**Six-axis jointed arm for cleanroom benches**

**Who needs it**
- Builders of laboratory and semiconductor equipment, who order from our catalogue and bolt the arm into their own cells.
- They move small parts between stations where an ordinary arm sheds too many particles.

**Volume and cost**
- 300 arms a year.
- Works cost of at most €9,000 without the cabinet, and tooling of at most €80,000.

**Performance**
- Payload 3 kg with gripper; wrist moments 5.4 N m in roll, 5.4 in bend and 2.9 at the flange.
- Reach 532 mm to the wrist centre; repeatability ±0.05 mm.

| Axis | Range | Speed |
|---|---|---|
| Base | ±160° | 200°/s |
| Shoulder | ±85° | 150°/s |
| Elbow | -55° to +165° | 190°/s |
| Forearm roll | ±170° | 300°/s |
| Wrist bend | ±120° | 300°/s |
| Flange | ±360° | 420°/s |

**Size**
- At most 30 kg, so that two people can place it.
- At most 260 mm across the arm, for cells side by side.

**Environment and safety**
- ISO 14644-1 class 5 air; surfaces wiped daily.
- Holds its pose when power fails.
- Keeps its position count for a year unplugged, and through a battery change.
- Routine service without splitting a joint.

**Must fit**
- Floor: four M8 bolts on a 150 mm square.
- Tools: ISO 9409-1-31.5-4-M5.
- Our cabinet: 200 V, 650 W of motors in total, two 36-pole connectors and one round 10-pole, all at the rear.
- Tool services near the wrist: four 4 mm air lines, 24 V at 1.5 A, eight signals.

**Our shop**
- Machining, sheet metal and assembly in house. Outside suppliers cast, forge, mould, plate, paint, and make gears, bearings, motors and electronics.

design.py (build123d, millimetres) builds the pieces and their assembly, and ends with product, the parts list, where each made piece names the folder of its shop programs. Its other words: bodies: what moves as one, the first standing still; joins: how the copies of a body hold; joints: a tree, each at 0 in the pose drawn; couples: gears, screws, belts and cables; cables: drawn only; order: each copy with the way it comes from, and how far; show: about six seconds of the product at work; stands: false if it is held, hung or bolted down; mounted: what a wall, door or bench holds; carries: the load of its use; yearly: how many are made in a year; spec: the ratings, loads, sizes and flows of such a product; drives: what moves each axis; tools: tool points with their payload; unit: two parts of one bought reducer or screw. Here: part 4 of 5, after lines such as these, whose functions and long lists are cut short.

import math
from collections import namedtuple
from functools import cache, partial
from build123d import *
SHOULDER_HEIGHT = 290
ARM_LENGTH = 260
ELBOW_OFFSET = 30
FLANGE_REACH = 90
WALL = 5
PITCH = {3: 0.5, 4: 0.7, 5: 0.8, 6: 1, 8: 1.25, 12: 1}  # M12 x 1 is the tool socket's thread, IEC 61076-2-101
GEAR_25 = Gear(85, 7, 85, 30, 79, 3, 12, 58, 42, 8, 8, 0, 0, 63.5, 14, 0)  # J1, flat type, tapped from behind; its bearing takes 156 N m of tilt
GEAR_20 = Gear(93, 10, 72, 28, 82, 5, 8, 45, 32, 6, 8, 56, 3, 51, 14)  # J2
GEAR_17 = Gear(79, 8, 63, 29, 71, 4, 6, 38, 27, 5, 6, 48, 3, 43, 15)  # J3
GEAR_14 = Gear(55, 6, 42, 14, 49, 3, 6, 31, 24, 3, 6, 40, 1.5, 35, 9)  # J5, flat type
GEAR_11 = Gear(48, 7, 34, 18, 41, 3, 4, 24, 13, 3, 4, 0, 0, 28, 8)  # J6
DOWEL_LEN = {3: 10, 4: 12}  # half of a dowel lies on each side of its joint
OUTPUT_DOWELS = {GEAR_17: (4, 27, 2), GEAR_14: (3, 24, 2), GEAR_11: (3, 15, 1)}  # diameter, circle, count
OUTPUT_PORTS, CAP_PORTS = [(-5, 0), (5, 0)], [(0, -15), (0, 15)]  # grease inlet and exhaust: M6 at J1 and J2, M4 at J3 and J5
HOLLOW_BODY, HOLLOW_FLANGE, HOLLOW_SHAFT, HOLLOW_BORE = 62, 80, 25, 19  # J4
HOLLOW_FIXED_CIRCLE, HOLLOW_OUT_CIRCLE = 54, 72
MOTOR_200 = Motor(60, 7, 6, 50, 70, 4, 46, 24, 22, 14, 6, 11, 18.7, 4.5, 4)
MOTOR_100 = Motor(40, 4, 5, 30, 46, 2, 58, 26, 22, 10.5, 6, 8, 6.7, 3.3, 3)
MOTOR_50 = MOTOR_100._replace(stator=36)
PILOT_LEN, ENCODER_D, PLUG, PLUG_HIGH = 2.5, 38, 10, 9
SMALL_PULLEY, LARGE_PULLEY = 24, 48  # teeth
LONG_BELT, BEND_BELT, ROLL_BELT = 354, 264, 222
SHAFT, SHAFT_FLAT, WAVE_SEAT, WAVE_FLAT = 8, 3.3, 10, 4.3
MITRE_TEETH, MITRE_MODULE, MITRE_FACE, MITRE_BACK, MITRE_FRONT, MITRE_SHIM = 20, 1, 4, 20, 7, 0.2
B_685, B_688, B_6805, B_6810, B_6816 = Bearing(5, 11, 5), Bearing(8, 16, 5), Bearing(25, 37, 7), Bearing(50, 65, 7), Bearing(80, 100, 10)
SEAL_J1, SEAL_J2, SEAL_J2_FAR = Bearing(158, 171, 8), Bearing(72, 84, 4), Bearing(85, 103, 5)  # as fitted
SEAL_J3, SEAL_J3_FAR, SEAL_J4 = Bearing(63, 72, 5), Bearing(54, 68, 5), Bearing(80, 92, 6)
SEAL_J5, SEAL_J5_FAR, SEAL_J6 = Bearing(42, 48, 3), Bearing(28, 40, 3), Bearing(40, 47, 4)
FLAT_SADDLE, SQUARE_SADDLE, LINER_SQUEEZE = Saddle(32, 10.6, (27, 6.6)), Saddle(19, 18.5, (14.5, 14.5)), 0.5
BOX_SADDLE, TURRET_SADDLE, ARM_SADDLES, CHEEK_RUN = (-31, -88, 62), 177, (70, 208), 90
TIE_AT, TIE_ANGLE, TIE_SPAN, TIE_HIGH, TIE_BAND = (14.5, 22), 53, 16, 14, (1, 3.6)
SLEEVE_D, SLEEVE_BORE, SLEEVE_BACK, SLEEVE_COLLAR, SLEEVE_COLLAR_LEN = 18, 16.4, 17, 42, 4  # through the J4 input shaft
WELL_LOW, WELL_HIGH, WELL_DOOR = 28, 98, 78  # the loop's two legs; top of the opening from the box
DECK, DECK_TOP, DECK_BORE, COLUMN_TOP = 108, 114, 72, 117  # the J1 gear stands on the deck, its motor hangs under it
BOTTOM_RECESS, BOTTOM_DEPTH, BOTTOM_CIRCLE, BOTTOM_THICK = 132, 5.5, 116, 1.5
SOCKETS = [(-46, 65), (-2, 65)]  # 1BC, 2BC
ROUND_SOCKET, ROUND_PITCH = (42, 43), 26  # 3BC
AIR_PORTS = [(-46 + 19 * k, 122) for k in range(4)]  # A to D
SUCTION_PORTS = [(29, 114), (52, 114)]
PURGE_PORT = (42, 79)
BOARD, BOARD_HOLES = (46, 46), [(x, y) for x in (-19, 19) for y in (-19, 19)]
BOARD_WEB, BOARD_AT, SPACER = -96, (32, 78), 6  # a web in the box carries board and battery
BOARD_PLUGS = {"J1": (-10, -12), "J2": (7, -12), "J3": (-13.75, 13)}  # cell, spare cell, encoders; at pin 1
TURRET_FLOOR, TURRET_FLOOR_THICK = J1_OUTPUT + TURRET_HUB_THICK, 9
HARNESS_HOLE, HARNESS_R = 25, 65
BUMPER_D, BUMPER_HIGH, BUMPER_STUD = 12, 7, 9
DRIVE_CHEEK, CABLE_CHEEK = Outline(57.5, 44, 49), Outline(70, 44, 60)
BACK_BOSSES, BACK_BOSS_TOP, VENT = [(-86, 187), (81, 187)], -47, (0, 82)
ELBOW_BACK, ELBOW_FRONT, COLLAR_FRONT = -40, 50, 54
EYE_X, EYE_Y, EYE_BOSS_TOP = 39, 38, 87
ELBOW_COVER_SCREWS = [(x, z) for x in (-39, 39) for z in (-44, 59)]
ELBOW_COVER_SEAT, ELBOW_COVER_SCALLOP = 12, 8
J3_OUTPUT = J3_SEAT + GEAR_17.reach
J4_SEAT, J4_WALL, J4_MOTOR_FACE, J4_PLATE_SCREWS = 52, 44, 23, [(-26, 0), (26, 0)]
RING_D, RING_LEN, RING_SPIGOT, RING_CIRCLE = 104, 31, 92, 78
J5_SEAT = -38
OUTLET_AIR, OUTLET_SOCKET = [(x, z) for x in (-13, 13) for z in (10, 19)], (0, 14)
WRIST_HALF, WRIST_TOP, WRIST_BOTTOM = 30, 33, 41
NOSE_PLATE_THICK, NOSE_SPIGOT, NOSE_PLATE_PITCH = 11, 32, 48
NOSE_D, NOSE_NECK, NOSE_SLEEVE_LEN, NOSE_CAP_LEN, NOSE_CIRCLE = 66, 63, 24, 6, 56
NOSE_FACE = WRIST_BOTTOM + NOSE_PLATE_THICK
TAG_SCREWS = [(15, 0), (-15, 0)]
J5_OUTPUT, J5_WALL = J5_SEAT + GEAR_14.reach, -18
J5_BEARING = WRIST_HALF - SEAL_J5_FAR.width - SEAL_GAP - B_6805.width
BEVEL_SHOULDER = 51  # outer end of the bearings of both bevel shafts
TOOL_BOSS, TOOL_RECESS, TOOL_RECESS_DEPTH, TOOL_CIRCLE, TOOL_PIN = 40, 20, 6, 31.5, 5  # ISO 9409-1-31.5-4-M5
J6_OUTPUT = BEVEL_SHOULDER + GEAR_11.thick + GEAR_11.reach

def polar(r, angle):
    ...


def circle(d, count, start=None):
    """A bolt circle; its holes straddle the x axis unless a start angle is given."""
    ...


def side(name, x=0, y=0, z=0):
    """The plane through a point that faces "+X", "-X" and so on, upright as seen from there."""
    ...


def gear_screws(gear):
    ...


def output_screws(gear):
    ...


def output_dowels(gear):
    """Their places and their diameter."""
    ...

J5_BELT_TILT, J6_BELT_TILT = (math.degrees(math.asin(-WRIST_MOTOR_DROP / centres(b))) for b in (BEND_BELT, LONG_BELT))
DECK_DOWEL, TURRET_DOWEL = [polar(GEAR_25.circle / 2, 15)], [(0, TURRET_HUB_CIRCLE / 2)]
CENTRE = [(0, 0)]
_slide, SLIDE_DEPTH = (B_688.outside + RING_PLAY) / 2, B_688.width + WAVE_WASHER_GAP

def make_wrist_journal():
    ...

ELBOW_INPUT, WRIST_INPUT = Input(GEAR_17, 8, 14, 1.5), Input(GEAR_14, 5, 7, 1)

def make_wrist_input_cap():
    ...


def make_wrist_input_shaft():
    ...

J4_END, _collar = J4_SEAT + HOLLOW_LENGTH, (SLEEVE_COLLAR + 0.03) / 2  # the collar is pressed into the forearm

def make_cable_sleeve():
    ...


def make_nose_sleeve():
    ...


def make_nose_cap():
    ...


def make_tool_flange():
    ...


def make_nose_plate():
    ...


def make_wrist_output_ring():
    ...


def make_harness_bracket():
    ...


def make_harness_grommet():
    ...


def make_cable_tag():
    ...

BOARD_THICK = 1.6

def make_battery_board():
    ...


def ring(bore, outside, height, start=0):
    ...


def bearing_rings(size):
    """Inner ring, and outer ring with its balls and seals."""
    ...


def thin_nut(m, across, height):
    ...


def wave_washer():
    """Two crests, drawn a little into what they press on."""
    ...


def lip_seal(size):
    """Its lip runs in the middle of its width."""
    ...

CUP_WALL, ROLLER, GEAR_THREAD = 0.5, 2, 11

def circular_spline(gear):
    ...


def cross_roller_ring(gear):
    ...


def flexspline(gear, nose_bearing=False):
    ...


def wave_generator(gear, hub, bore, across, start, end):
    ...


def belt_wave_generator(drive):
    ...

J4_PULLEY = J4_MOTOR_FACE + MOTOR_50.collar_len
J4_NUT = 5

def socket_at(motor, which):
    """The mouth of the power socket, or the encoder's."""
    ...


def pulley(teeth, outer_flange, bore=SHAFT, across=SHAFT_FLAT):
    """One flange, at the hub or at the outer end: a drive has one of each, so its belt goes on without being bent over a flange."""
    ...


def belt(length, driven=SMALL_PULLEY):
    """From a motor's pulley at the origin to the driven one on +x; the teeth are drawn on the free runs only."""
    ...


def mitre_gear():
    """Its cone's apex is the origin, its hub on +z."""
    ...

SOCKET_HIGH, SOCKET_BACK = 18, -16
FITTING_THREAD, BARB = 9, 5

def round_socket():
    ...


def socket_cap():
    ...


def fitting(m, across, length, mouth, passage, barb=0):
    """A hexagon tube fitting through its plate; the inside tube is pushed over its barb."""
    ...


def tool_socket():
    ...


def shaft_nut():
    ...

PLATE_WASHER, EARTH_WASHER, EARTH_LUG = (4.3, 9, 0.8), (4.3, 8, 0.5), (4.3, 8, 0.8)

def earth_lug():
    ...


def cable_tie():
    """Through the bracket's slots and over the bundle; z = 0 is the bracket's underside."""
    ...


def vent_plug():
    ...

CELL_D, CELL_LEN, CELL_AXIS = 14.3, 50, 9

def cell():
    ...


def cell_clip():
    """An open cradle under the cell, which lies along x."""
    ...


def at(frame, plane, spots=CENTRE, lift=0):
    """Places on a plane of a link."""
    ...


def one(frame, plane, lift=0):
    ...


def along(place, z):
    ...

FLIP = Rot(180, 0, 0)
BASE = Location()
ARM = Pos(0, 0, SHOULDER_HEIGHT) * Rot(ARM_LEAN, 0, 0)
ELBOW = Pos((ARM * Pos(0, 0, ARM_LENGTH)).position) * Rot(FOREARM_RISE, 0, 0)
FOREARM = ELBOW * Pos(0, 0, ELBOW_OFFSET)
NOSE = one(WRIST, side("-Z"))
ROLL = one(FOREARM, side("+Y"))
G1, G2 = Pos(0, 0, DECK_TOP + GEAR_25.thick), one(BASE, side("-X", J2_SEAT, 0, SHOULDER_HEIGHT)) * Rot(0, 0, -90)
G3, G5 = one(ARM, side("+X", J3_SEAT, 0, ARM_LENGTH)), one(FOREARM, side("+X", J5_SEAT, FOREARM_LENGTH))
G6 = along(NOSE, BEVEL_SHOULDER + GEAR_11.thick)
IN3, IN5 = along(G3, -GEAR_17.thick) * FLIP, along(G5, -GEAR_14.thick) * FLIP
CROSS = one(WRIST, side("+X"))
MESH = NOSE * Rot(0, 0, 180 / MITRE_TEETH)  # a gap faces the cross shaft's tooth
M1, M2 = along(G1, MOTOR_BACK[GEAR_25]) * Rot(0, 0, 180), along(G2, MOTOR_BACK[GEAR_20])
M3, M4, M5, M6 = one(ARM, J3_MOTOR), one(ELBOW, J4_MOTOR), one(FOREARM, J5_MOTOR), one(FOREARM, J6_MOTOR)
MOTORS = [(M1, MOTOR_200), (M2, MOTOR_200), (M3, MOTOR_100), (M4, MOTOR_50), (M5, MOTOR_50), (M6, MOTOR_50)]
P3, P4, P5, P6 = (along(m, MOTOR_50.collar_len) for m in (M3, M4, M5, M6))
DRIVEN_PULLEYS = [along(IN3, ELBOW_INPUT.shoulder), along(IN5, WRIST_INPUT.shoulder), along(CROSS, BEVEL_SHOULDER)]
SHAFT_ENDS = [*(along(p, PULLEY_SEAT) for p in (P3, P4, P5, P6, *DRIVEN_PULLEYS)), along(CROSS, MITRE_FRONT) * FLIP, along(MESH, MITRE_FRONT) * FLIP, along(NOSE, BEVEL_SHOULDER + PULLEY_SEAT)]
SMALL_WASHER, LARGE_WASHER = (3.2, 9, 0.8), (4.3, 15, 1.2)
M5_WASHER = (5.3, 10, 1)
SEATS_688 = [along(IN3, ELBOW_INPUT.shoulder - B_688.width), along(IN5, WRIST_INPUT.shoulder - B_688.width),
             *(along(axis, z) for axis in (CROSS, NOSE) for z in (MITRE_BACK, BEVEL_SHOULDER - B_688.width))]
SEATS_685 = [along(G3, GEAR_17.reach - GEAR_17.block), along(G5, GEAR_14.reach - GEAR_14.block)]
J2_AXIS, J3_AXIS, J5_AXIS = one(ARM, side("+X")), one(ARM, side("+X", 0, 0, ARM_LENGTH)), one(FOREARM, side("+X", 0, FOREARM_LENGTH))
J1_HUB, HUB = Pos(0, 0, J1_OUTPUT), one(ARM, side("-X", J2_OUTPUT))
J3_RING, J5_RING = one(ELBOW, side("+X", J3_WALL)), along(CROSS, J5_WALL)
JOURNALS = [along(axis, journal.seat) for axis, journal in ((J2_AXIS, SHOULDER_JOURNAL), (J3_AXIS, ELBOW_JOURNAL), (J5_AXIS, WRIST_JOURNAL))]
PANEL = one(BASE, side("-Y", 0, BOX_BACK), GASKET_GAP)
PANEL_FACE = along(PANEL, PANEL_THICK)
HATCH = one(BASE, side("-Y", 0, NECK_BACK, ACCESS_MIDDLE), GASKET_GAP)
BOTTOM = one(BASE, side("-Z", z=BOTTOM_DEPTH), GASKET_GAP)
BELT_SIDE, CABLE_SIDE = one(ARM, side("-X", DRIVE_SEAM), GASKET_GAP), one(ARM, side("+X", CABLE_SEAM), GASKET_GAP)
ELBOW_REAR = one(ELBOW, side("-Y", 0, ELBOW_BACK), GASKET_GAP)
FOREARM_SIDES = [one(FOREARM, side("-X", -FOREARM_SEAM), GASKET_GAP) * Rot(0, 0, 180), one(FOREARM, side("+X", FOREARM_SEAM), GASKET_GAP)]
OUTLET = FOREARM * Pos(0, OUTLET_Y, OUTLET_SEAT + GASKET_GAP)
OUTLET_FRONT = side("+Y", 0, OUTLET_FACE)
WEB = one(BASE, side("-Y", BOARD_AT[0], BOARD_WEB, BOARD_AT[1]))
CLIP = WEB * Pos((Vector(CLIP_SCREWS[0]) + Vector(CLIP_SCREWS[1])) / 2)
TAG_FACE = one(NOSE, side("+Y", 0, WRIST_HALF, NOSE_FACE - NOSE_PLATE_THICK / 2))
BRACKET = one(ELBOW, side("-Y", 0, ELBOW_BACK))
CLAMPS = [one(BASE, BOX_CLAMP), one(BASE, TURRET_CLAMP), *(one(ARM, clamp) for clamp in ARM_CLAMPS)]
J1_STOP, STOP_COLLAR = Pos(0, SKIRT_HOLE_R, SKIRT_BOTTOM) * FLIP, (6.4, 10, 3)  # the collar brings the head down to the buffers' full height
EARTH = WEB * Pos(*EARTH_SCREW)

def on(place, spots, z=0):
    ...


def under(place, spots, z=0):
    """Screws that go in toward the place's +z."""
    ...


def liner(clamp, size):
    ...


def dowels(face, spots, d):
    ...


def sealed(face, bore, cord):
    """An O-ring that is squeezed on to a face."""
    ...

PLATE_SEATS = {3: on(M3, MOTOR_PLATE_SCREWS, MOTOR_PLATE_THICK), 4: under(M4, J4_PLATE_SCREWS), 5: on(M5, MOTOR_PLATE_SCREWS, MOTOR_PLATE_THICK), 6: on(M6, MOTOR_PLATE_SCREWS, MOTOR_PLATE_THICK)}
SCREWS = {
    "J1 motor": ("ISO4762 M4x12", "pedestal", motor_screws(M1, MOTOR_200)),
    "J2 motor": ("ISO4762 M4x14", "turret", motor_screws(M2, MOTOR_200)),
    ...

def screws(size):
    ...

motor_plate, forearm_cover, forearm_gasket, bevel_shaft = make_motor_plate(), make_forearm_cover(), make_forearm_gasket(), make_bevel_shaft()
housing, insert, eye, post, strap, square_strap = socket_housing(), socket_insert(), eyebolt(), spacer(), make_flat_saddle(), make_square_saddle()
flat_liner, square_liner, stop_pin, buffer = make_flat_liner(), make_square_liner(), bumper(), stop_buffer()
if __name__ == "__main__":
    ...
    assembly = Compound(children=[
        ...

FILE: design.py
        along(ROLL, COLLAR_FRONT + RING_LEN) * FLIP * lip_seal(SEAL_J4),  # Roll seal-1
        ROLL * make_cable_sleeve(),  # Cable sleeve-1
        P4 * pulley(SMALL_PULLEY, False),  # Roll motor pulley-1
        along(ROLL, J4_PULLEY) * pulley(LARGE_PULLEY, True, HOLLOW_SHAFT, HOLLOW_SHAFT / 2 - 1),  # Roll gear pulley-1
        along(ROLL, J4_PULLEY - J4_NUT) * shaft_nut(),  # Shaft nut-1
        P4 * Rot(0, 0, 90) * belt(ROLL_BELT, LARGE_PULLEY),  # Roll belt-1
        # J5
        G5 * circular_spline(GEAR_14),  # Circular spline 14-1
        G5 * cross_roller_ring(GEAR_14),  # Cross roller 14-1
        along(CROSS, J5_SEAT) * flexspline(GEAR_14, True),  # Flexspline 14-1
        G5 * belt_wave_generator(WRIST_INPUT),  # Wave generator 14-1
        IN5 * make_wrist_input_cap(),  # Wrist input cap-1
        IN5 * make_wrist_input_shaft(),  # Wrist input shaft-1
        J5_RING * make_wrist_output_ring(),  # Wrist output ring-1
        along(J5_AXIS, -WRIST_HALF) * lip_seal(SEAL_J5),  # Wrist gear seal-1
        JOURNALS[2] * make_wrist_journal(),  # Wrist journal-1
        along(J5_AXIS, J5_BEARING) * bearing_rings(B_6805)[0],  # Bearing 6805 inner-1
        along(J5_AXIS, J5_BEARING) * bearing_rings(B_6805)[1],  # Bearing 6805 outer-1
        along(J5_AXIS, WRIST_HALF) * FLIP * lip_seal(SEAL_J5_FAR),  # Wrist journal seal-1
        P5 * Rot(0, 0, 180 - J5_BELT_TILT) * belt(BEND_BELT),  # Bend belt-1
        # J6
        *[place * bevel_shaft for place in (CROSS, MESH)],  # Bevel shaft
        *[place * mitre_gear() for place in (CROSS, MESH)],  # Mitre gear
        *[along(place, MITRE_BACK - MITRE_SHIM) * ring(SHAFT + 0.1, 10, MITRE_SHIM) for place in (CROSS, MESH)],  # Shim
        *[along(place, BEVEL_SHOULDER - SLIDE_DEPTH - 0.1) * wave_washer() for place in (CROSS, NOSE)],  # Wave washer
        NOSE * make_nose_plate(),  # Nose plate-1
        G6 * circular_spline(GEAR_11),  # Circular spline 11-1
        G6 * cross_roller_ring(GEAR_11),  # Cross roller 11-1
        G6 * flexspline(GEAR_11),  # Flexspline 11-1
        along(MESH, BEVEL_SHOULDER + GEAR_11.thick) * wave_generator(GEAR_11, 10.5, SHAFT, SHAFT_FLAT, -GEAR_11.thick, 0),  # Wave generator 11-1
        along(NOSE, NOSE_FACE) * make_nose_sleeve(),  # Nose sleeve-1
        along(NOSE, NOSE_FACE + NOSE_SLEEVE_LEN) * make_nose_cap(),  # Nose cap-1
        along(NOSE, NOSE_FACE + NOSE_SLEEVE_LEN + NOSE_CAP_LEN) * FLIP * lip_seal(SEAL_J6),  # Flange seal-1
        along(NOSE, J6_OUTPUT) * make_tool_flange(),  # Tool flange-1
        *[place * ring(*M5_WASHER) for place in on(NOSE, circle(TOOL_CIRCLE, 4), FLANGE_REACH)],  # Tool washer
        on(TAG_FACE, TAG_SCREWS, BOTTOM_THICK)[1] * Rot(0, 0, 35) * make_cable_tag(),  # Cable tag-1
        *[place * ring(3.2, 7, BOTTOM_THICK) for place in on(TAG_FACE, TAG_SCREWS)],  # Tag washer
        # shared by the belt drives
        *[place * pulley(SMALL_PULLEY, True) for place in (P3, P5, P6)],  # Motor pulley
        *[place * pulley(SMALL_PULLEY, False) for place in DRIVEN_PULLEYS],  # Pulley
        *[place * belt(LONG_BELT) for place in (P3 * Rot(0, 0, 180), P6 * Rot(0, 0, J6_BELT_TILT))],  # Long belt
        *[place * ring(*SMALL_WASHER) for place in SHAFT_ENDS],  # End washer
        *[place * bearing_rings(B_688)[0] for place in SEATS_688],  # Bearing 688 inner
        *[place * bearing_rings(B_688)[1] for place in SEATS_688],  # Bearing 688 outer
        *[place * bearing_rings(B_685)[0] for place in SEATS_685],  # Bearing 685 inner
        *[place * bearing_rings(B_685)[1] for place in SEATS_685],  # Bearing 685 outer
        # O-rings and dowels
        *[sealed(along(place, PILOT_LEN), 47, 1.5) for place in (M1, M2)],  # O-ring 47
        sealed(along(G1, -GEAR_25.thick) * FLIP, 68, 1.5),  # O-ring 68-1
        sealed(along(G2, -GEAR_20.thick) * FLIP, GEAR_20.pilot, 1.5),  # O-ring 56-1
        sealed(along(IN3, GEAR_17.pilot_len), 45, ELBOW_INPUT.cord),  # O-ring 45-1
        sealed(along(IN5, GEAR_14.pilot_len), 38, WRIST_INPUT.cord),  # O-ring 38-1
        sealed(along(NOSE, WRIST_BOTTOM) * FLIP, NOSE_SPIGOT, 1.5),  # O-ring 32-1
        *[sealed(face, GEAR_11.flange, 1) for face in (along(NOSE, NOSE_FACE), along(NOSE, NOSE_FACE + NOSE_SLEEVE_LEN) * FLIP)],  # O-ring 48
        *[*dowels(Pos(0, 0, DECK_TOP), DECK_DOWEL, 3), *dowels(along(CROSS, J5_OUTPUT), *output_dowels(GEAR_14)), *dowels(along(NOSE, J6_OUTPUT), *output_dowels(GEAR_11))],  # Dowel 3
        *[*dowels(Pos(0, 0, TURRET_FLOOR), TURRET_DOWEL, 4), *dowels(one(ELBOW, side("+X", J3_OUTPUT)), *output_dowels(GEAR_17))],  # Dowel 4
        # connectors, air, battery
        *[place * housing for place in on(PANEL_FACE, SOCKETS)],  # Connector housing
        *[place * insert for place in on(PANEL_FACE, SOCKETS)],  # Connector insert
        PANEL_FACE * Pos(*ROUND_SOCKET) * round_socket(),  # Round connector-1
        PANEL_FACE * Pos(*ROUND_SOCKET) * socket_cap(),  # Connector cap-1
        *[place * fitting(6, 13, 16, 6.5, 1.8, BARB) for place in on(PANEL_FACE, AIR_PORTS)],  # Air fitting
        *[place * fitting(8, 16, 19, 8.5, 4.5) for place in on(PANEL_FACE, SUCTION_PORTS)],  # Suction fitting
        PANEL_FACE * Pos(*PURGE_PORT) * fitting(6, 11, 8, 6.5, 2.5),  # Purge fitting-1
        *[place * thin_nut(6, 10, 3) for place in under(PANEL, AIR_PORTS + [PURGE_PORT])],  # Thin nut M6
        *[place * thin_nut(8, 13, 4) for place in under(PANEL, SUCTION_PORTS)],  # Thin nut M8
        *[place * fitting(5, 7, 5, 4, 1.8, BARB) for place in at(OUTLET, OUTLET_FRONT, OUTLET_AIR)],  # Tool air fitting
        at(OUTLET, OUTLET_FRONT, [OUTLET_SOCKET])[0] * tool_socket(),  # Tool socket-1
        at(ARM, side("-Y", 0, -DRIVE_CHEEK.half), [VENT])[0] * vent_plug(),  # Inlet filter-1
        *[clamp * square_strap for clamp in CLAMPS[:2]],  # Square saddle
        *[liner(clamp, SQUARE_SADDLE) * square_liner for clamp in CLAMPS[:2]],  # Square liner
        *[clamp * strap for clamp in CLAMPS[2:]],  # Flat saddle
        *[liner(clamp, FLAT_SADDLE) * flat_liner for clamp in CLAMPS[2:]],  # Flat liner
        BRACKET * make_harness_bracket(),  # Harness bracket-1
        BRACKET * Pos(*TIE_AT) * Rot(0, 0, TIE_ANGLE) * cable_tie(),  # Cable tie-1
        along(ROLL, J4_END + SLEEVE_COLLAR_LEN) * make_harness_grommet(),  # Harness grommet-1
        EARTH * ring(*EARTH_WASHER),  # Earth washer-1
        along(EARTH, EARTH_WASHER[2]) * earth_lug(),  # Earth lug-1
        *[place * post for place in on(WEB, BOARD_HOLES)],  # Spacer
        along(WEB, SPACER) * make_battery_board(),  # Battery board-1
        CLIP * cell_clip(),  # Battery clip-1
        along(CLIP, CELL_AXIS) * Rot(0, -90, 0) * cell(),  # Battery-1
        *[ELBOW * Pos(x, EYE_Y, EYE_BOSS_TOP) * Rot(0, 0, turn) * eye for x, turn in ((-EYE_X, 0), (EYE_X, 90))],  # Eyebolt
        *[place * ring(*M5_WASHER) for place in on(ELBOW_REAR, ELBOW_COVER_SCREWS, ELBOW_COVER_SEAT)],  # Cover washer
        # screws
        *screws("ISO4026 M4x4"),  # Set screw M4x4
        *screws("ISO4026 M6x6"),  # Set screw M6x6
        *screws("ISO4026 M8x10"),  # Set screw M8x10
        *screws("ISO4762 M3x6"),  # Cap screw M3x6
        *screws("ISO4762 M3x8"),  # Cap screw M3x8
        *screws("ISO4762 M3x10"),  # Cap screw M3x10
        *screws("ISO4762 M3x14"),  # Cap screw M3x14
        *screws("ISO4762 M3x16"),  # Cap screw M3x16
        *screws("ISO4762 M3x25"),  # Cap screw M3x25
        *screws("ISO4762 M3x35"),  # Cap screw M3x35
        *screws("ISO4762 M4x10"),  # Cap screw M4x10
        *screws("ISO4762 M4x12"),  # Cap screw M4x12
        *screws("ISO4762 M4x14"),  # Cap screw M4x14
        *screws("ISO4762 M4x16"),  # Cap screw M4x16
        *screws("ISO4762 M4x25"),  # Cap screw M4x25
        *screws("ISO4762 M5x8"),  # Cap screw M5x8
        *screws("ISO4762 M5x16"),  # Cap screw M5x16
        *screws("ISO4762 M5x20"),  # Cap screw M5x20
        *screws("ISO4762 M5x25"),  # Cap screw M5x25
        *screws("ISO4762 M5x30"),  # Cap screw M5x30
        *screws("ISO4762 M6x8"),  # Cap screw M6x8
        *screws("ISO4762 M6x12"),  # Cap screw M6x12
        *screws("ISO4762 M6x20"),  # Cap screw M6x20
        *screws("ISO4762 M8x16"),  # Cap screw M8x16
        *screws("ISO7045 M3x6"),  # Pan screw M3x6
        *screws("ISO7045 M3x8"),  # Pan screw M3x8
        *screws("ISO7045 M4x8"),  # Pan screw M4x8
        *screws("ISO7045 M4x10"),  # Pan screw M4x10
        *screws("ISO7045 M4x12"),  # Pan screw M4x12
        *screws("ISO7045 M5x8"),  # Pan screw M5x8
        *screws("ISO7380 M3x6"),  # Button screw M3x6
        *screws("ISO7380 M4x8"),  # Button screw M4x8
        *screws("ISO7380 M4x10"),  # Button screw M4x10
        *screws("ISO7380 M4x12"),  # Button screw M4x12
        *screws("ISO7380 M5x8"),  # Button screw M5x8
    ])

# ================================================================ the product
WHITE = "#e4e3dc paint"
SCREW_NAMES = {"ISO4762": "Cap screw", "ISO7380": "Button screw", "ISO7045": "Pan screw", "ISO4026": "Set screw"}


def made(material, finish, *names):
    return {name: {"folder": name.lower().replace(" ", "_"), "material": material, "finish": finish} for name in names}


def bought(name, finish, grams=None, material=None, threads=None):
    return {key: value for key, value in dict(bought=name, finish=finish, grams=grams, material=material, threads=threads).items() if value}


def thread(male, m, start, end, spots=CENTRE, pitch=None):
    return [{"male": male, "d": m, "pitch": pitch or PITCH[m], "from": [x, y, start], "to": [x, y, end]} for x, y in spots]


def motor_pieces(watts, motor, *grams):
    name, end = f"AC servo motor {watts} W 200 V, {motor.frame} frame, short shaft with flat and oil seal, 24 V brake and absolute encoder", motor.collar_len + motor.shaft_len
    return {
        f"Stator {watts} W": bought(name, "black paint", grams[0]),
        f"Rotor {watts} W": bought(name, "steel", grams[1], threads=thread(False, motor.end_screw, end, end - 10)),
        f"Brake {watts} W": bought(name, "dark grey paint", grams[2]),
        f"Encoder {watts} W": bought(name, "#b02018 plastic", grams[3]),
    }


def gear_pieces(size, gear, kind, *grams):
    name = f"strain wave reducer size {size}, {kind}, with cross roller output bearing"
    ports = [] if gear in OUTPUT_DOWELS else thread(False, 6, gear.reach, gear.reach - gear.block, OUTPUT_PORTS)
    behind = thread(False, gear.screw, -gear.thick, GEAR_THREAD - gear.thick, gear_screws(gear)) if gear.flange == gear.body else None
    return {
        f"Circular spline {size}": bought(name, "blackened steel", grams[0], threads=behind),
        f"Cross roller {size}": bought(name, "steel", grams[1]),
        f"Flexspline {size}": bought(name, "steel", grams[2], threads=thread(False, gear.out_screw, gear.reach, gear.reach - gear.block + 1.5, output_screws(gear)) + ports),
        f"Wave generator {size}": bought(name, "steel", grams[3]),
    }


def seal(size):
    return bought("thin-section lip seal {} x {} x {}".format(*size), "#4a2c20 rubber", material="rubber FKM")


def screw_name(size):
    return f"{SCREW_NAMES[size[:7]]} {size[8:]}"


def screw_copies(key):
    size, _, places = SCREWS[key]
    before = sum(len(p) for kind, _, p in list(SCREWS.values())[:list(SCREWS).index(key)] if kind == size)
    return [f"{screw_name(size)}-{before + k + 1}" for k in range(len(places))]


def copies(name, *numbers):
    return [f"{name}-{k}" for k in numbers or (1,)]


def first(*names):
    return [f"{name}-1" for name in names]


HOLLOW_NAME = "hollow-shaft strain wave reducer size 17, 50:1, with cross roller output bearing, its input shaft in shielded bearings without lip seals"
CONNECTOR_NAME = "rectangular 36-pole connector 250 V 10 A, bulkhead housing with pin insert"
DRIVE_SCREWS = {size for key, (size, _, _) in SCREWS.items() if key.endswith(("gear", "output", "stop"))}  # class 12.9; the others are A4-80
PIECES = {
    **made("aluminium A356", WHITE, "Pedestal", "Turret", "Lower arm", "Elbow housing", "Forearm", "Wrist body", "Belt cover", "Cable cover", "Elbow cover", "Forearm cover", "Outlet cover"),
    **made("steel DC01", "#b09020 zinc steel", "Connector plate"),
    **made("steel DC01", "zinc steel", "Harness bracket", "Flat saddle", "Square saddle"),
    **made("mild steel S235", "zinc steel", "Motor plate", "Roll motor plate"),
    **made("stainless steel 304", "stainless steel", "Access plate", "Bottom plate", "Cable tag"),
    **made("aluminium 5052-H32", "aluminium", "Rating plate", "Order plate"),
    **made("rubber NBR", "black rubber", "Belt cover gasket", "Cable cover gasket", "Elbow gasket", "Forearm gasket", "Access gasket", "Panel gasket", "Bottom gasket", "Outlet gasket", "Harness grommet",
           "Flat liner", "Square liner"),
    **made("aluminium 6061-T6", "aluminium", "Base adapter", "Motor adapter", "Elbow input cap", "Wrist input cap"),
    **made("steel C45", "blackened steel", "Turret hub", "Shoulder hub", "Shoulder journal", "Elbow journal", "Wrist journal", "Elbow input shaft", "Wrist input shaft", "Bevel shaft",
           "Elbow output ring", "Wrist output ring"),
    **made("aluminium 6061-T6", "chrome", "Roll ring", "Nose plate", "Nose sleeve", "Nose cap"),
    **made("stainless steel 303", "chrome", "Tool flange"),
    **made("stainless steel 303", "stainless steel", "Cable sleeve"),
    **made("FR4", "green plastic", "Battery board"),
    **motor_pieces(200, MOTOR_200, 680, 230, 430, 60),
    **motor_pieces(100, MOTOR_100, 330, 110, 200, 50),
    **motor_pieces(50, MOTOR_50, 200, 70, 200, 50),
    **gear_pieces(25, GEAR_25, "100:1, flat type", 480, 280, 310, 170),
    **gear_pieces(20, GEAR_20, "160:1", 460, 200, 200, 120),
    **gear_pieces(17, GEAR_17, "120:1", 310, 170, 140, 60),
    **gear_pieces(14, GEAR_14, "80:1", 85, 36, 60, 24),
    **gear_pieces(11, GEAR_11, "50:1", 80, 16, 32, 18),
    "Hollow circular spline": bought(HOLLOW_NAME, "blackened steel", 400, threads=thread(False, 3, J4_SEAT, J4_SEAT + 10, circle(HOLLOW_FIXED_CIRCLE, 8))),
    "Hollow flexspline": bought(HOLLOW_NAME, "steel", 400),
    "Hollow wave generator": bought(HOLLOW_NAME, "steel", 170, threads=thread(True, HOLLOW_SHAFT, J4_PULLEY - J4_NUT - 1, J4_PULLEY, pitch=1)),
    "Shaft nut": bought("shaft locknut M25 x 1", "blackened steel", 12, threads=thread(False, HOLLOW_SHAFT, 0, J4_NUT, pitch=1)),
    "Power plug": bought("keyed latching servo power plug, 6-pole 250 V 5 A", "black plastic", 3, "PBT-GF30 V0"),
    "Encoder plug": bought("keyed latching encoder plug, 7-pole 30 V 1 A", "black plastic", 3, "PBT-GF30 V0"),
    **dict.fromkeys(("Pulley", "Roll motor pulley"), bought("timing pulley S3M, 24 teeth, one flange at the hub, 8 mm D-bore", "aluminium", 8)),
    "Motor pulley": bought("timing pulley S3M, 24 teeth, one flange at the outer end, 8 mm D-bore", "aluminium", 8),
    "Roll gear pulley": bought("timing pulley S3M, 48 teeth, one flange at the outer end, 25 mm D-bore", "aluminium", 24),
    **{f"{name} belt": bought(f"timing belt S3M, 6 wide, {length} long", "black rubber", material="rubber CR") for name, length in (("Long", LONG_BELT), ("Bend", BEND_BELT), ("Roll", ROLL_BELT))},
    "Mitre gear": bought("hardened mitre bevel gear, module 1, 20 teeth, 8 mm D-bore", "blackened steel", 15),
    **{f"Bearing {number} {which}": bought(f"BEARING {number}", "steel") for number in (685, 6805) for which in ("inner", "outer")},
    **{f"Bearing {number} {which}": bought("rubber-sealed ball bearing {}-2RS, {} x {} x {}".format(number, *size), "steel", grams)
       for number, size, weights in ((688, B_688, (1.2, 2.8)), (6810, B_6810, (20, 32)), (6816, B_6816, (60, 90))) for which, grams in zip(("inner", "outer"), weights)},
    "Skirt seal": bought("V-ring seal VL-160, for a shaft of 155 to 165; free, 144 bore and 10.5 wide; fitted, 8 wide", "#4a2c20 rubber", material="rubber FKM"),
    "Shoulder gear seal": seal(SEAL_J2), "Shoulder journal seal": seal(SEAL_J2_FAR), "Elbow gear seal": seal(SEAL_J3), "Elbow journal seal": seal(SEAL_J3_FAR),
    "Roll seal": seal(SEAL_J4), "Wrist gear seal": seal(SEAL_J5), "Wrist journal seal": seal(SEAL_J5_FAR), "Flange seal": seal(SEAL_J6),
    **{f"O-ring {size[:2]}": bought(f"ORING {size}", "black rubber", material="rubber NBR") for size in ("32x1.5", "38x1", "45x1.5", "47x1.5", "48x1", "56x1.5", "68x1.5")},
    **{f"Dowel {d}": bought(f"ISO2338 {d}x{length}", "steel") for d, length in DOWEL_LEN.items()},
    "Wave washer": {**bought("wave washer for a 16 mm bearing, 13.2 x 15.8 x 0.2, 1.7 high when free", "blackened steel", material="spring steel"), "flexible": True},
    "Retaining washer": bought("wide washer 4.3 x 15 x 1.2", "blackened steel"),
    "End washer": bought("wide washer ISO 7093, 3.2 x 9 x 0.8", "blackened steel"),
    "Plate washer": bought("ISO7089 M4", "zinc steel"),
    "Shim": bought("shim washer 8 x 10 x 0.2", "steel"),  # picked from 0.1 to 0.3 to set the mitre gears' backlash
    "Earth washer": bought("serrated washer DIN 6798 A 4.3", "zinc steel"),  # its teeth aren't drawn
    "Earth lug": bought("tinned crimp ring terminal M4, 1.5 mm2", "zinc steel", 1),
    "Cable tie": {**bought("cable tie 3.6 x 140", "white plastic", 1, "PA6"), "flexible": True},
    **dict.fromkeys(("Tool washer", "Cover washer"), bought("ISO7089 M5", "stainless steel")),
    "Tag washer": bought("thick washer 3.2 x 7 x 1.5", "stainless steel"),

    "Bumper": bought("hardened stop pin 12 x 7 with a urethane sleeve, M8 stud", "black plastic", 8, threads=thread(True, 8, 0, -BUMPER_STUD)),
    "Stop buffer": bought("urethane buffer pad 16 x 12 x 9, 95 Shore A", "black rubber", 2, "TPU"),
    "Stop collar": bought("hardened spacer washer 6.4 x 10 x 3", "blackened steel"),
    "Eyebolt": bought("stainless eyebolt M6", "chrome", 14, threads=thread(True, 6, 0, -9)),
    "Connector housing": bought(CONNECTOR_NAME, "#77787a paint", 60),
    "Connector insert": bought(CONNECTOR_NAME, "#cfc6a8 plastic", 55, "PC V0"),
    "Round connector": bought("round 10-pole flanged connector 24 V 5 A", "stainless steel", 45, threads=thread(True, 27, 14, 26, pitch=1.5)),
    "Connector cap": bought("screw cap for the round connector", "black plastic", 14, "PA6", thread(False, 27, 18, 26, pitch=1.5)),
    "Air fitting": bought("bulkhead air fitting M6 for 4 mm tube, barbed behind", "stainless steel", 14, threads=thread(True, 6, 0, -FITTING_THREAD)),
    "Suction fitting": bought("bulkhead air fitting for 8 mm tube, M8", "stainless steel", 24, threads=thread(True, 8, 0, -FITTING_THREAD)),
    "Purge fitting": bought("short bulkhead air fitting, M6", "stainless steel", 6, threads=thread(True, 6, 0, -FITTING_THREAD)),
    "Tool air fitting": bought("miniature air fitting M5 for 4 mm tube, barbed behind", "stainless steel", 2, threads=thread(True, 5, 0, -FITTING_THREAD)),
    "Tool socket": bought("M12 x 1 panel socket, 12-pole 30 V 1.5 A", "blackened steel", 10, threads=thread(True, 12, 0, -9)),
    **{f"Thin nut M{m}": bought(f"ISO4035 M{m}", "stainless steel") for m in (6, 8)},
    "Inlet filter": bought("sintered bronze vent plug M6, with pre-applied thread lock", "bronze", 1, threads=thread(True, 6, 0, -WALL)),
    "Spacer": bought("hexagon spacer M3 x 6, male and female", "brass", 1, threads=thread(True, 3, 0, -WALL) + thread(False, 3, SPACER, 1)),
    "Battery clip": {**bought("spring clip for an AA cell", "white plastic", 2, "PA6"), "flexible": True},
    "Battery": bought("primary lithium cell ER6, 3.6 V 2 Ah, with lead and plug", "#5a3c8c plastic", 18),
    **{screw_name(size): bought(size, "blackened steel" if size in DRIVE_SCREWS else "stainless steel") for size, _, _ in SCREWS.values()},
}


def motor_copies(axis):
    """Stator, brake, encoder and rotor of an axis."""
    watts, number = {1: (200, 1), 2: (200, 2), 3: (100, 1), 4: (50, 1), 5: (50, 2), 6: (50, 3)}[axis]
    return [f"{part} {watts} W-{number}" for part in ("Stator", "Brake", "Encoder", "Rotor")]


def plugs(axis):
    return [f"Power plug-{axis}", f"Encoder plug-{axis}"]


def plate_washers(axis):
    before = sum(len(seats) for other, seats in PLATE_SEATS.items() if other < axis)
    return [f"Plate washer-{before + k + 1}" for k in range(len(PLATE_SEATS[axis]))]


def fixed(axis):
    return motor_copies(axis)[:3] + plugs(axis)


def rotor(axis):
    return motor_copies(axis)[3]


def gear_copies(size):
    return [f"{part} {size}-1" for part in ("Circular spline", "Cross roller", "Flexspline")]


def bearing(number, k=1):
    return [f"Bearing {number} inner-{k}", f"Bearing {number} outer-{k}"]


BODIES = {
    "pedestal": first("Pedestal"),
    "turret": [*first("Turret", "Access plate", "Access gasket", "Rating plate", "Turret hub", "Dowel 4", "Flexspline 25", "Stop collar", "Bearing 6816 outer", "Shoulder journal seal", "Motor adapter", "O-ring 56"),
               *fixed(2), *gear_copies(20)[:2], "Square saddle-2", "Square liner-2", "O-ring 47-2", *copies("Bumper", 1, 2)],
    "lower arm": [*first("Lower arm", "Belt cover", "Cable cover", "Belt cover gasket", "Cable cover gasket", "Flexspline 20", "Shoulder hub", "Shoulder gear seal", "Shoulder journal", "Bearing 6816 inner", "Elbow journal",
                         "Bearing 6810 inner", "Elbow input cap", "O-ring 45", "Bearing 688 outer", "Motor plate", "Long belt", "Inlet filter"),
                  *copies("Flat saddle", 1, 2), *copies("Flat liner", 1, 2), *fixed(3), *plate_washers(3), *gear_copies(17)[:2]],
    "elbow": [*first("Elbow housing", "Elbow cover", "Elbow gasket", "Flexspline 17", "Elbow output ring", "Bearing 685 outer", "Elbow gear seal", "Bearing 6810 outer", "Elbow journal seal", "Hollow circular spline",
                     "Roll ring", "Roll seal", "Roll motor plate", "Roll belt", "Harness bracket", "Cable tie"),
              *fixed(4), *plate_washers(4), *copies("Eyebolt", 1, 2), *copies("Bumper", 3, 4), *copies("Dowel 4", 2, 3), *copies("Cover washer", 1, 2, 3, 4)],
    "forearm": [*first("Forearm", "Outlet cover", "Hollow flexspline", "Cable sleeve", "Wrist input cap", "O-ring 38", "Wrist journal", "Wave washer", "Bearing 6805 inner", "Bend belt", "Tool socket", "Outlet gasket",
                       "Harness grommet"), "Long belt-2", *fixed(5), *fixed(6), *plate_washers(5), *plate_washers(6),
                *gear_copies(14)[:2], *copies("Forearm cover", 1, 2), *copies("Forearm gasket", 1, 2), *copies("Motor plate", 2, 3), *copies("Bearing 688 outer", 2, 3, 4), *copies("Tool air fitting", 1, 2, 3, 4)],
    "wrist": [*first("Wrist body", "Flexspline 14", "Wrist output ring", "Wrist gear seal", "Bearing 6805 outer", "Wrist journal seal", "Nose plate", "O-ring 32", "Nose sleeve", "Nose cap", "Flange seal", "Cable tag"),
              "Bearing 685 outer-2", "Wave washer-2", *copies("Tag washer", 1, 2), *gear_copies(11)[:2], *copies("Bearing 688 outer", 5, 6), *copies("O-ring 48", 1, 2), *copies("Dowel 3", 2, 3)],
    "flange": [*first("Tool flange", "Flexspline 11"), "Dowel 3-4", *copies("Tool washer", 1, 2, 3, 4)],
    "J1 rotor": [rotor(1), "Wave generator 25-1", "Retaining washer-1"],
    "J2 rotor": [rotor(2), "Wave generator 20-1", "Retaining washer-2"],
    "J3 rotor": [rotor(3), "Motor pulley-1", "End washer-1"],
    "J3 input": [*first("Elbow input shaft", "Wave generator 17", "Bearing 685 inner", "Bearing 688 inner"), "Pulley-1", "End washer-5"],
    "J4 rotor": [rotor(4), "Roll motor pulley-1", "End washer-2"],
    "J4 input": first("Hollow wave generator", "Roll gear pulley", "Shaft nut"),
    "J5 rotor": [rotor(5), "Motor pulley-2", "End washer-3"],
    "J5 input": [*first("Wrist input shaft", "Wave generator 14"), "Bearing 685 inner-2", "Bearing 688 inner-2", "Pulley-2", "End washer-6"],
    "J6 rotor": [rotor(6), "Motor pulley-3", "End washer-4"],
    "cross shaft": ["Bevel shaft-1", "Mitre gear-1", "Shim-1", "Pulley-3", *copies("End washer", 7, 8), *copies("Bearing 688 inner", 3, 4)],
    "J6 input": ["Bevel shaft-2", "Mitre gear-2", "Shim-2", "Wave generator 11-1", *copies("End washer", 9, 10), *copies("Bearing 688 inner", 5, 6)],
}
for key, (_, body, _) in SCREWS.items():
    BODIES[body] += screw_copies(key)


def way(place, sign=1):
    return [round(sign * v, 6) for v in Plane(place).z_dir]


def hinge(name, on_body, moves, place, limits=None, now=0):
    """limits and now are the controller's angles, from the upright home pose."""
    joint = {"name": name, "type": "hinge", "on": on_body, "moves": moves, "at": list(place.position), "axis": way(place)}
    return {**joint, "range": [limit - now for limit in limits]} if limits else joint


def put(names, place=BASE, travel=40, sign=1):
    """They come in along the place's z axis, from its + or - side."""
    return {"put": [names] if isinstance(names, str) else names, "from": way(place, sign), "travel": travel}


def drive_in(key, travel=40):
    return put(screw_copies(key), SCREWS[key][2][0], travel)


def group(name, *steps):
    return {"group": name, "steps": list(steps)}


def start(*names):
    return {"put": list(names)}


def shaft_end(k, travel=30):
    return [put(f"End washer-{k}", SHAFT_ENDS[k - 1], travel), drive_in(f"end {k}", travel)]


def plug_in(axis):
    """The harness is laid first; its plugs then go into the fitted motor."""
    place, motor = MOTORS[axis - 1]
    return put(plugs(axis), one(place, socket_at(motor, "power")), 8)


def direct_motor(axis, adapter, size, o_ring_copy):
    """Adapter, motor and wave generator, built on the bench."""
    place = MOTORS[axis - 1][0]
    return [start(adapter), put(f"O-ring 47-{axis}", place, 20, -1), put(motor_copies(axis), place, 40, -1), drive_in(f"J{axis} motor", 100), put(o_ring_copy, place),
            put(f"Wave generator {size}-1", place), put(f"Retaining washer-{axis}", place), drive_in(f"J{axis} wave")]


def belt_motor(axis, plate, *more):
    return group(f"J{axis} motor", start(plate), put(motor_copies(axis), MOTORS[axis - 1][0], 30, -1), drive_in(f"J{axis} motor", 110), *more)


def belt_input(axis, k, name, size, place, o_ring_copy):
    """Input shaft, wave generator, bearings, cap and pulley, built on the bench."""
    return group(f"{name} input", start(f"{name} input shaft-1"), put(bearing(685, k), place, 20, -1), put(f"Wave generator {size}-1", place), put(bearing(688, k), place), put(o_ring_copy, place),
                 put(f"{name} input cap-1", place), drive_in(f"J{axis} grease"), put(f"Pulley-{k}", place), *shaft_end(4 + k))


def close(gasket, lid, key, place, *more, washers=()):
    """The gasket is stuck to its lid on the bench."""
    return [group(key, start(lid), put(gasket, place, 30, -1), *more), put(f"@{key}", place), *washers, drive_in(key)]


def tension(axis, travel=40):
    """The plate is drawn back in its slots with a spring balance, and clamped."""
    return [put(plate_washers(axis), PLATE_SEATS[axis][0], travel), drive_in(f"J{axis} plate", travel)]


def belt_on(axis, name, wheel):
    """The belt slides over the open end of the driven pulley, and the motor's pulley into the belt."""
    place = MOTORS[axis - 1][0]
    return [put(name, place), put(wheel, place), *shaft_end(axis - 2), *tension(axis)]


def clamp_harness(k, kind, number, travel=40):
    return [group(f"clamp {k + 1}", start(f"{kind} saddle-{number}"), put(f"{kind} liner-{number}", CLAMPS[k], 30, -1)), put(f"@clamp {k + 1}", CLAMPS[k], travel)]


ORDER = [
    start("Pedestal-1"), put("Earth washer-1", WEB, 80), put("Earth lug-1", WEB, 80), drive_in("earth", 80), put("Order plate-1"),
    put(copies("Stop buffer", 1, 2)), put("Dowel 3-1"), put("Skirt seal-1"),
    group("J1 gear", start(*gear_copies(25)), drive_in("J1 grease"), put("Turret hub-1"), drive_in("J1 output")),
    group("turret", start("Turret-1"), put("Stop collar-1", J1_STOP), drive_in("J1 stop"), drive_in("head plug"), put(copies("Bumper", 1, 2), J2_AXIS, 30, -1),
          put("Dowel 4-1", BASE, 40, -1), put("@J1 gear", BASE, 50, -1), drive_in("turret hub", 50)), put("@turret"),
    group("J1 motor", *direct_motor(1, "Base adapter-1", 25, "O-ring 68-1")), put("@J1 motor", G1, 160, -1), drive_in("J1 gear", 140),
    group("arm", start("Lower arm-1"), drive_in("J2 stop", 20), drive_in("arm boss"), put("Inlet filter-1", SCREWS["arm boss"][2][0]), put("Shoulder gear seal-1", J2_AXIS, 30)), put("@arm", ARM, 160),
    group("J2 drive", *direct_motor(2, "Motor adapter-1", 20, "O-ring 56-1"), put(gear_copies(20), G2)), put("@J2 drive", J2_AXIS, 180), drive_in("J2 gear", 160),
    put("Shoulder hub-1", HUB), drive_in("J2 output"), drive_in("hub"), drive_in("J2 grease"), plug_in(2),
    put(bearing(6816), J2_AXIS, 50), put("Shoulder journal seal-1", J2_AXIS), put("Shoulder journal-1", J2_AXIS, 50), drive_in("J2 journal"),
    group("elbow", start("Elbow housing-1"), put(copies("Dowel 4", 2, 3), J3_AXIS, 30, -1), put("Elbow gear seal-1", J3_AXIS, 20, -1), put(bearing(6810), J3_AXIS), put("Elbow journal seal-1", J3_AXIS),
          put(copies("Bumper", 3, 4), J3_AXIS), put("Roll ring-1", ROLL), drive_in("roll ring", 100), put("Roll seal-1", ROLL), put(copies("Eyebolt", 1, 2), ELBOW)), put("@elbow", ARM, 170),
    put("Elbow journal-1", J3_AXIS, 50), drive_in("J3 journal"), drive_in("J3 stop"), put(gear_copies(17), G3, 60, -1),
    belt_input(3, 1, "Elbow", 17, IN3, "O-ring 45-1"), put("@Elbow input", IN3, 50), drive_in("J3 gear"), put("Elbow output ring-1", J3_AXIS, 150), drive_in("J3 output", 160),
    belt_motor(3, "Motor plate-1"), put("@J3 motor", M3, 125), *belt_on(3, "Long belt-1", "Motor pulley-1"),
    group("forearm", start("Forearm-1"), drive_in("belly"), put("Harness grommet-1", ROLL, 20, -1), put("Cable sleeve-1", ROLL, 20, -1),
          put(first("Hollow circular spline", "Hollow flexspline", "Hollow wave generator"), ROLL, 80, -1), drive_in("J4 output", 70)), put("@forearm", ROLL, 80),
    drive_in("J4 gear", 110), put("Roll gear pulley-1", ROLL, 90, -1), put("Shaft nut-1", ROLL, 90, -1), put("Roll belt-1", ROLL, 90, -1),
    belt_motor(4, "Roll motor plate-1", put("Roll motor pulley-1", M4), *shaft_end(2)), put("@J4 motor", M4, 95, -1), *tension(4, 100),
    group("wrist", start("Wrist body-1"), drive_in("wrist port"), drive_in("wrist exhaust"), put(copies("Dowel 3", 2, 3), J5_AXIS, 20, -1), put("Wrist gear seal-1", J5_AXIS, 20, -1)), put("@wrist", ROLL, 90),
    put(gear_copies(14), G5, 40, -1), belt_input(5, 2, "Wrist", 14, IN5, "O-ring 38-1"), put("@Wrist input", IN5), drive_in("J5 gear"),
    put("Wrist output ring-1", J5_AXIS, 80), drive_in("J5 output", 90), put(bearing(6805), J5_AXIS), put("Wrist journal seal-1", J5_AXIS),
    group("cross shaft", start("Wrist journal-1"), put(bearing(688, 3), CROSS, 20, -1), put("Bevel shaft-1", CROSS, 60), put("Wave washer-1", CROSS), put(bearing(688, 4), CROSS),
          put("Shim-1", CROSS, 30, -1), put("Mitre gear-1", CROSS, 30, -1), *shaft_end(8), put("Pulley-3", CROSS), *shaft_end(7)), put("@cross shaft", CROSS, 60), drive_in("J5 journal"),
    group("nose", start("Nose plate-1"), put(bearing(688, 5), NOSE, 20, -1), put("Bevel shaft-2", NOSE, 60), put("Wave washer-2", NOSE), put(bearing(688, 6), NOSE),
          put("Shim-2", NOSE, 30, -1), put("Mitre gear-2", NOSE, 30, -1), *shaft_end(9), put("Wave generator 11-1", NOSE), *shaft_end(10), put("O-ring 32-1", NOSE, 40, -1)), put("@nose", NOSE, 60), drive_in("nose plate"),
    put(gear_copies(11), NOSE), drive_in("J6 gear"), group("flange", start("Tool flange-1"), put("Dowel 3-4", NOSE, 20, -1)), put("@flange", NOSE), drive_in("J6 output"),
    put("O-ring 48-1", NOSE, 50), put("Nose sleeve-1", NOSE, 50), put("O-ring 48-2", NOSE), put("Nose cap-1", NOSE), put("Flange seal-1", NOSE), drive_in("nose", 50),
    put(copies("Tool washer", 1, 2, 3, 4), NOSE), drive_in("tool"), put(copies("Tag washer", 1, 2), TAG_FACE), put("Cable tag-1", TAG_FACE), drive_in("tag washer"), drive_in("tag"),
    belt_motor(5, "Motor plate-2"), put("@J5 motor", M5, 100), *belt_on(5, "Bend belt-1", "Motor pulley-2"),
    belt_motor(6, "Motor plate-3"), put("@J6 motor", M6, 100), *belt_on(6, "Long belt-2", "Motor pulley-3"),
    *(plug_in(axis) for axis in (1, 3, 4, 5, 6)),
    *close("Outlet gasket-1", "Outlet cover-1", "outlet back", OUTLET, put(copies("Tool air fitting", 1, 2, 3, 4), ROLL), put("Tool socket-1", ROLL)), drive_in("outlet front"),
    *clamp_harness(0, "Square", 1, 80), drive_in("box clamp", 80), *clamp_harness(1, "Square", 2), drive_in("turret clamp", 50),
    *clamp_harness(2, "Flat", 1), *clamp_harness(3, "Flat", 2), drive_in("arm clamps"),
    put("Harness bracket-1", BRACKET), drive_in("bracket"), {"put": ["Cable tie-1"], "in_place": "tied"},
    put(copies("Spacer", 1, 2, 3, 4), WEB, 80), put("Battery board-1", WEB, 80), drive_in("board", 80), put("Battery clip-1", WEB, 80), drive_in("clip", 80), put("Battery-1", WEB, 80),
    *close("Panel gasket-1", "Connector plate-1", "panel", PANEL, *(put([f"Connector housing-{k}", f"Connector insert-{k}"], PANEL) for k in (1, 2)), drive_in("socket"),
           put("Round connector-1", PANEL), drive_in("round socket"), put("Connector cap-1", PANEL), put([*copies("Air fitting", 1, 2, 3, 4), *copies("Suction fitting", 1, 2), "Purge fitting-1"], PANEL),
           put([*copies("Thin nut M6", 1, 2, 3, 4, 5), *copies("Thin nut M8", 1, 2)], PANEL, 20, -1)),
    *close("Bottom gasket-1", "Bottom plate-1", "bottom", BOTTOM), *close("Access gasket-1", "Access plate-1", "hatch", HATCH, put("Rating plate-1", HATCH)),
    *close("Belt cover gasket-1", "Belt cover-1", "belt cover", BELT_SIDE), *close("Cable cover gasket-1", "Cable cover-1", "cable cover", CABLE_SIDE),
    *close("Elbow gasket-1", "Elbow cover-1", "elbow cover", ELBOW_REAR, washers=[put(copies("Cover washer", 1, 2, 3, 4), ELBOW_REAR)]),
    *close("Forearm gasket-1", "Forearm cover-1", "left cover", FOREARM_SIDES[0]), *close("Forearm gasket-2", "Forearm cover-2", "right cover", FOREARM_SIDES[1]),
]

PRESSED = [
    ("Skirt seal-1", "Pedestal-1"), ("Shoulder gear seal-1", "Lower arm-1"), ("Shoulder journal seal-1", "Turret-1"), ("Elbow gear seal-1", "Elbow housing-1"), ("Elbow journal seal-1", "Elbow housing-1"),
    ("Roll seal-1", "Roll ring-1"), ("Wrist gear seal-1", "Wrist body-1"), ("Wrist journal seal-1", "Wrist body-1"), ("Flange seal-1", "Nose cap-1"), ("Harness grommet-1", "Forearm-1"), ("Cable sleeve-1", "Forearm-1"),
    ("Bearing 6816 outer-1", "Turret-1"), ("Bearing 6810 outer-1", "Elbow housing-1"), ("Bearing 6805 outer-1", "Wrist body-1"),
    *zip(copies("Bearing 685 inner", 1, 2), first("Elbow input shaft", "Wrist input shaft")),
    *zip(copies("Bearing 688 outer", 1, 2, 3, 5), first("Elbow input cap", "Wrist input cap", "Wrist journal", "Nose plate")),
    *zip(copies("Dowel 3", 1, 2, 3, 4), first("Pedestal", "Wrist body", "Wrist body", "Tool flange")), *zip(copies("Dowel 4", 1, 2, 3), first("Turret", "Elbow housing", "Elbow housing")),
    *((plug_copy, motor_copies(axis)[k]) for axis in range(1, 7) for plug_copy, k in zip(plugs(axis), (0, 2))),  # the plugs latch
]
# The loose ring of each far bearing slides into place, and is then held by a retaining compound that lets go for service; on the bevel shafts it sets under the wave washer's preload.
# The gaskets are self-adhesive on one side, and the liners are bonded into their saddles.
GLUED = [
    ("Bearing 6816 inner-1", "Shoulder journal-1"), ("Bearing 6810 inner-1", "Elbow journal-1"), ("Bearing 6805 inner-1", "Wrist journal-1"),
    *zip(copies("Bearing 685 outer", 1, 2), first("Flexspline 17", "Flexspline 14")), ("Rating plate-1", "Access plate-1"), ("Order plate-1", "Pedestal-1"),
    *zip(copies("Bearing 688 outer", 4, 6), first("Wrist journal", "Nose plate")), *((f"{kind} liner-{k}", f"{kind} saddle-{k}") for kind in ("Square", "Flat") for k in (1, 2)),
    *((pad, "Pedestal-1") for pad in copies("Stop buffer", 1, 2)), *zip(copies("Forearm gasket", 1, 2), copies("Forearm cover", 1, 2)),
    *zip(first("Belt cover gasket", "Cable cover gasket", "Elbow gasket", "Outlet gasket", "Panel gasket", "Access gasket", "Bottom gasket"),
         first("Belt cover", "Cable cover", "Elbow cover", "Outlet cover", "Connector plate", "Access plate", "Bottom plate")),
]


# ================================================================ harness
BEND, STRAND_PITCH = 24, 4.1  # largest bend radius; distance of neighbours in the bundle
Station = namedtuple("Station", "body point across rows")


def station(body, frame, point, across=(1, 0, 0), rows=1):
    """A corner of a cable's way; after it the bundle lies in so many rows, its width along "across"."""
    origin = (frame * Pos(*point)).position
    return Station(body, origin, (frame * Pos(*point) * Pos(*across)).position - origin, rows)


def corners(body, frame, *points):
    return [station(body, frame, point) for point in points]


def well(angle, z, r=HARNESS_R + 1.5):
    """In the cable well, so many degrees from the box toward -x."""
    return station("pedestal", BASE, (*polar(r, 270 - angle), z), (*polar(1, 270 - angle), 0), 4)


# In the box: a service loop, with which the connector plate comes out 90 mm. J1: a loop that rolls 80 degrees each way round the column, its upper leg on the shelf.
# J2 and J3: through the hollow journals. J4: twisted in the sleeve. The bundle is gripped on both sides of each joint.
# A lead is a lay of loose ETFE cores in a thin braid, with no jacket, so that it twists freely. The leads slide in greased PTFE sleeving that isn't drawn
LOOP_X, LOOP_Y, LOOP_TOP, CLAMP_X, CLAMP_Y = 30, -132, 102, BOX_SADDLE[0], BOX_SADDLE[1] - SQUARE_SADDLE.height / 2
TRUNK = [
    station("pedestal", BASE, (LOOP_X, LOOP_Y, WELL_LOW), (1, -0.5, 0), 4), station("pedestal", BASE, (LOOP_X, LOOP_Y, LOOP_TOP), (0, 0, 1), 4),
    *(station("pedestal", BASE, (CLAMP_X, CLAMP_Y, z), (-1, 0, 0), 4) for z in (LOOP_TOP, WELL_LOW)),
    *(well(angle, WELL_LOW) for angle in (31, 57, 83, 109, 136)), *(well(angle, WELL_HIGH) for angle in (136, 109, 82, 55, 28)),
    station("turret", BASE, (0, -HARNESS_R, WELL_HIGH), (0, -1, 0), 4), station("turret", BASE, (0, -HARNESS_R, 209), (0, 0, 1), 4),
    station("turret", BASE, (0, 0, 207), (0, 1, 0), 2), station("turret", BASE, (58, 0, SHOULDER_HEIGHT - 25), (0, 1, 0), 2), station("turret", BASE, (CHEEK_RUN, 0, SHOULDER_HEIGHT - 25), (0, 1, 0), 2),
    station("lower arm", ARM, (CHEEK_RUN, 0, 45), (0, 1, 0), 2), station("lower arm", ARM, (CHEEK_RUN, 0, 98), (0, 1, 0), 2),
    station("lower arm", ARM, (98, 0, 140), (0, 1, 0), 2), station("lower arm", ARM, (CHEEK_RUN, 0, 192), (0, 1, 0), 2), station("lower arm", ARM, (CHEEK_RUN, 0, ARM_LENGTH), (0, 1, 0), 2),
    station("elbow", ELBOW, (32, 2, 8), (1, 0, 0), 3), station("elbow", ELBOW, (32, -51, 8), (0.6, 0, 0.8), 3), station("elbow", ELBOW, (-8, -51, 40), (0.6, 0, 0.8), 3),
    station("elbow", ELBOW, (0, -8, ELBOW_OFFSET), (1, 0, 0), 3), *(station("forearm", FOREARM, (0, y, 0), (1, 0, 0), 3) for y in (95, 104)),
]
LEAVES = {1: 2, 2: 16, 3: 21, 4: 27, 5: len(TRUNK), 6: len(TRUNK)}  # stations that a motor's leads follow
STRANDS = [5 + 2 * sum(n < count for count in LEAVES.values()) for n in range(len(TRUNK))]  # four tubes, the tool's lead, and two leads a motor


def strand(k, count=len(TRUNK)):
    """The corners of the bundle's k-th cable."""
    points = []
    for n, here in enumerate(TRUNK[:count]):
        before = (here.point - TRUNK[n - 1].point).normalized() if n else None
        after = (TRUNK[n + 1].point - here.point).normalized() if n + 1 < len(TRUNK) else before
        mitre, up = after + (before or after), after.cross(here.across).normalized()
        column, row = k // here.rows - (math.ceil(STRANDS[n] / here.rows) - 1) / 2, k % here.rows - (here.rows - 1) / 2
        offset = (up.cross(after) * column + up * row) * STRAND_PITCH
        points.append(here._replace(point=here.point + offset - after * offset.dot(mitre) / after.dot(mitre)))
    return points


def cable(d, finish, *parts):
    """A cable through corners, each of them rounded."""
    stations = [s for part in parts for s in part]
    legs = [b.point - a.point for a, b in zip(stations, stations[1:])]
    ways = [leg.normalized() for leg in legs]
    turns = [0, *(math.tan(math.radians(a.get_angle(b)) / 2) for a, b in zip(ways, ways[1:])), 0]
    through = [(stations[0].body, stations[0].point, ways[0])]
    for n, here in enumerate(stations[1:-1], 1):
        if turns[n] > 0.02:
            r = min(BEND, *((legs[m].length - 1) / (turns[m] + turns[m + 1]) for m in (n - 1, n)))
            start, middle, end = here.point - ways[n - 1] * r * turns[n], (ways[n - 1] + ways[n]).normalized(), here.point + ways[n] * r * turns[n]
            crown = here.point + (ways[n] - ways[n - 1]).normalized() * r * (math.hypot(1, turns[n]) - 1)
            through += [(here.body, start, ways[n - 1]), *[(here.body, crown, middle)] * (turns[n] > 0.45), (here.body, end, ways[n])]
    through.append((stations[-1].body, stations[-1].point, ways[-1]))
    return {"d": d, "finish": finish, "through": [[body, [round(v, 2) for v in point], [round(v, 4) for v in heading]] for body, point, heading in through]}


def from_panel(spot, tail, run=18):
    """Straight out of the back of a connector or fitting."""
    return corners("pedestal", PANEL_FACE, (*spot, tail), (*spot, tail - run))


def from_socket(which, pin):
    x, z = SOCKETS[which]
    return from_panel((x + (pin % 2 - 0.5) * 8, z + (pin // 2 - 0.5) * 8), SOCKET_BACK)


def to_plug(axis, which, body, *points):
    """Corners on the way to a plug, and its lead's exit; from the socket's mouth, x across and y along the motor."""
    place, motor = MOTORS[axis - 1]
    return corners(body, one(place, socket_at(motor, which)), *points)


def motor_leads(axis, body, power, encoder):
    """Power and brake; the encoder; and its backup pair, which comes from the battery board and runs on inside the encoder's braid."""
    k, pin = 17 - 2 * axis, 2 * (6 - axis) + 0.5
    power = strand(k, LEAVES[axis]) + to_plug(axis, "power", body, *power)
    encoder = strand(k + 1, LEAVES[axis]) + to_plug(axis, "encoder", body, *encoder)
    return [cable(4, "#d86a18 rubber", from_socket(1, axis - 1), power), cable(3, "#2c6a3c rubber", from_socket(0, axis - 1), encoder),
            cable(1.4, "red rubber", board_pin("J3", pin)[::-1], encoder[2:])]


def to_outlet(spot):
    return corners("forearm", OUTLET * OUTLET_FRONT.location, (*spot, -32), (*spot, -FITTING_THREAD - BARB), (*spot, -FITTING_THREAD))


def board_pin(plug, pin, run=12):
    x, y = BOARD_PLUGS[plug]
    return corners("pedestal", WEB, *((x + 2.5 * pin, y, SPACER + BOARD_THICK + z) for z in (7 + run, 7)))


# Supply rails, all but the battery's from the controller's cabinet:
#   2BC: six servo amplifiers, 200 V three-phase PWM, 4.6 A peak for J1 and J2, 2.8 A for J3, 2 A for J4 to J6; the orange leads, four cores of 0.3 mm2 (1.15 across) with earth.
#   2BC: 24 V 1.6 A from the brake relays, a pair of 0.15 mm2 (0.9 across) in each orange lead. The stop button drops the contactors and these relays, and the springs apply the brakes.
#   1BC: 5 V 0.9 A and a serial pair for each absolute encoder; the green leads, screened, cores of 0.08 mm2 (0.7 across).
#   Battery board: 3.6 V 0.12 mA, fused, in a red pair to each encoder's plug; it holds with 1BC unplugged.
#   3BC: 24 V 1.5 A and eight signals for the tool; the grey lead, ten cores 0.8 across. Every rail but the battery's is fused in the cabinet.
#   Earth: from 2BC to its own housing on the plate, to the lug in the pedestal, and through each motor's frame to its link.
#   Air: A to D, 0.49 MPa, in the blue tubes. The two large fittings draw from the hollow arm; the filter and the purge fitting let air in.
CABLES = [
    *(cable(4, "#3a78c8 plastic", from_panel(port, -FITTING_THREAD, BARB), from_panel(port, -FITTING_THREAD - BARB)[1:], corners("pedestal", BASE, (5 * k - 50, LOOP_Y - 3, WELL_LOW)), strand(k), to_outlet(spot))
      for k, (port, spot) in enumerate(zip(AIR_PORTS, OUTLET_AIR[::-1]))),
    cable(4, "grey rubber", from_panel(ROUND_SOCKET, -14), strand(4)[1:], to_outlet(OUTLET_SOCKET)),
    *motor_leads(1, "pedestal", [(2, 41, 79), (3, 0, 62), (0, 0, 6)], [(-3, 85, 89), (0, 0, 67), (0, 0, 6)]),
    *motor_leads(2, "turret", [(-45, 0, 3), (-5, 0, 3)], [(-60, 30, 12), (-36, 16, 7), (-16, 0, 3), (-5, 0, 3)]),
    *motor_leads(3, "lower arm", [(-27, 0, 3), (-5, 0, 3)], [(0, -40, 3), (0, -5, 3)]),
    *motor_leads(4, "elbow", [(-28, 32, 32), (-24, 0, 3), (-5, 0, 3)], [(-36, 1, 33), (-32, 0, 3), (-5, 0, 3)]),
    *motor_leads(5, "forearm", [(-52, -6, 15), (-22, 0, 3), (-5, 0, 3)], [(-52, 14, 15), (-22, 0, 3), (-5, 0, 3)]),
    *motor_leads(6, "forearm", [(16, 0, 4), (5, 0, 4)], [(16, 0, 3), (5, 0, 3)]),
    cable(2.5, "#9ab828 rubber", from_socket(1, 6), corners("pedestal", BASE, (-45, -120, 22)), corners("pedestal", EARTH, (-30, 0, 22), (-26, 0, 2.2), (-12, 0, 2.2))),
    cable(1.2, "red rubber", corners("pedestal", CLIP, (-CELL_LEN / 2, 0, CELL_AXIS), (-CELL_LEN / 2 - 6, 0, CELL_AXIS), (-CELL_LEN / 2 - 6, 16, 26)), board_pin("J1", 0)),
    cable(1.2, "black rubber", corners("pedestal", CLIP, (CELL_LEN / 2, 0, CELL_AXIS), (CELL_LEN / 2 + 6, 0, CELL_AXIS), (CELL_LEN / 2 + 6, 16, 26)), board_pin("J1", 1)),
]

product = {
    "name": "Six-axis cleanroom robot arm, 3 kg",
    "yearly": 300,
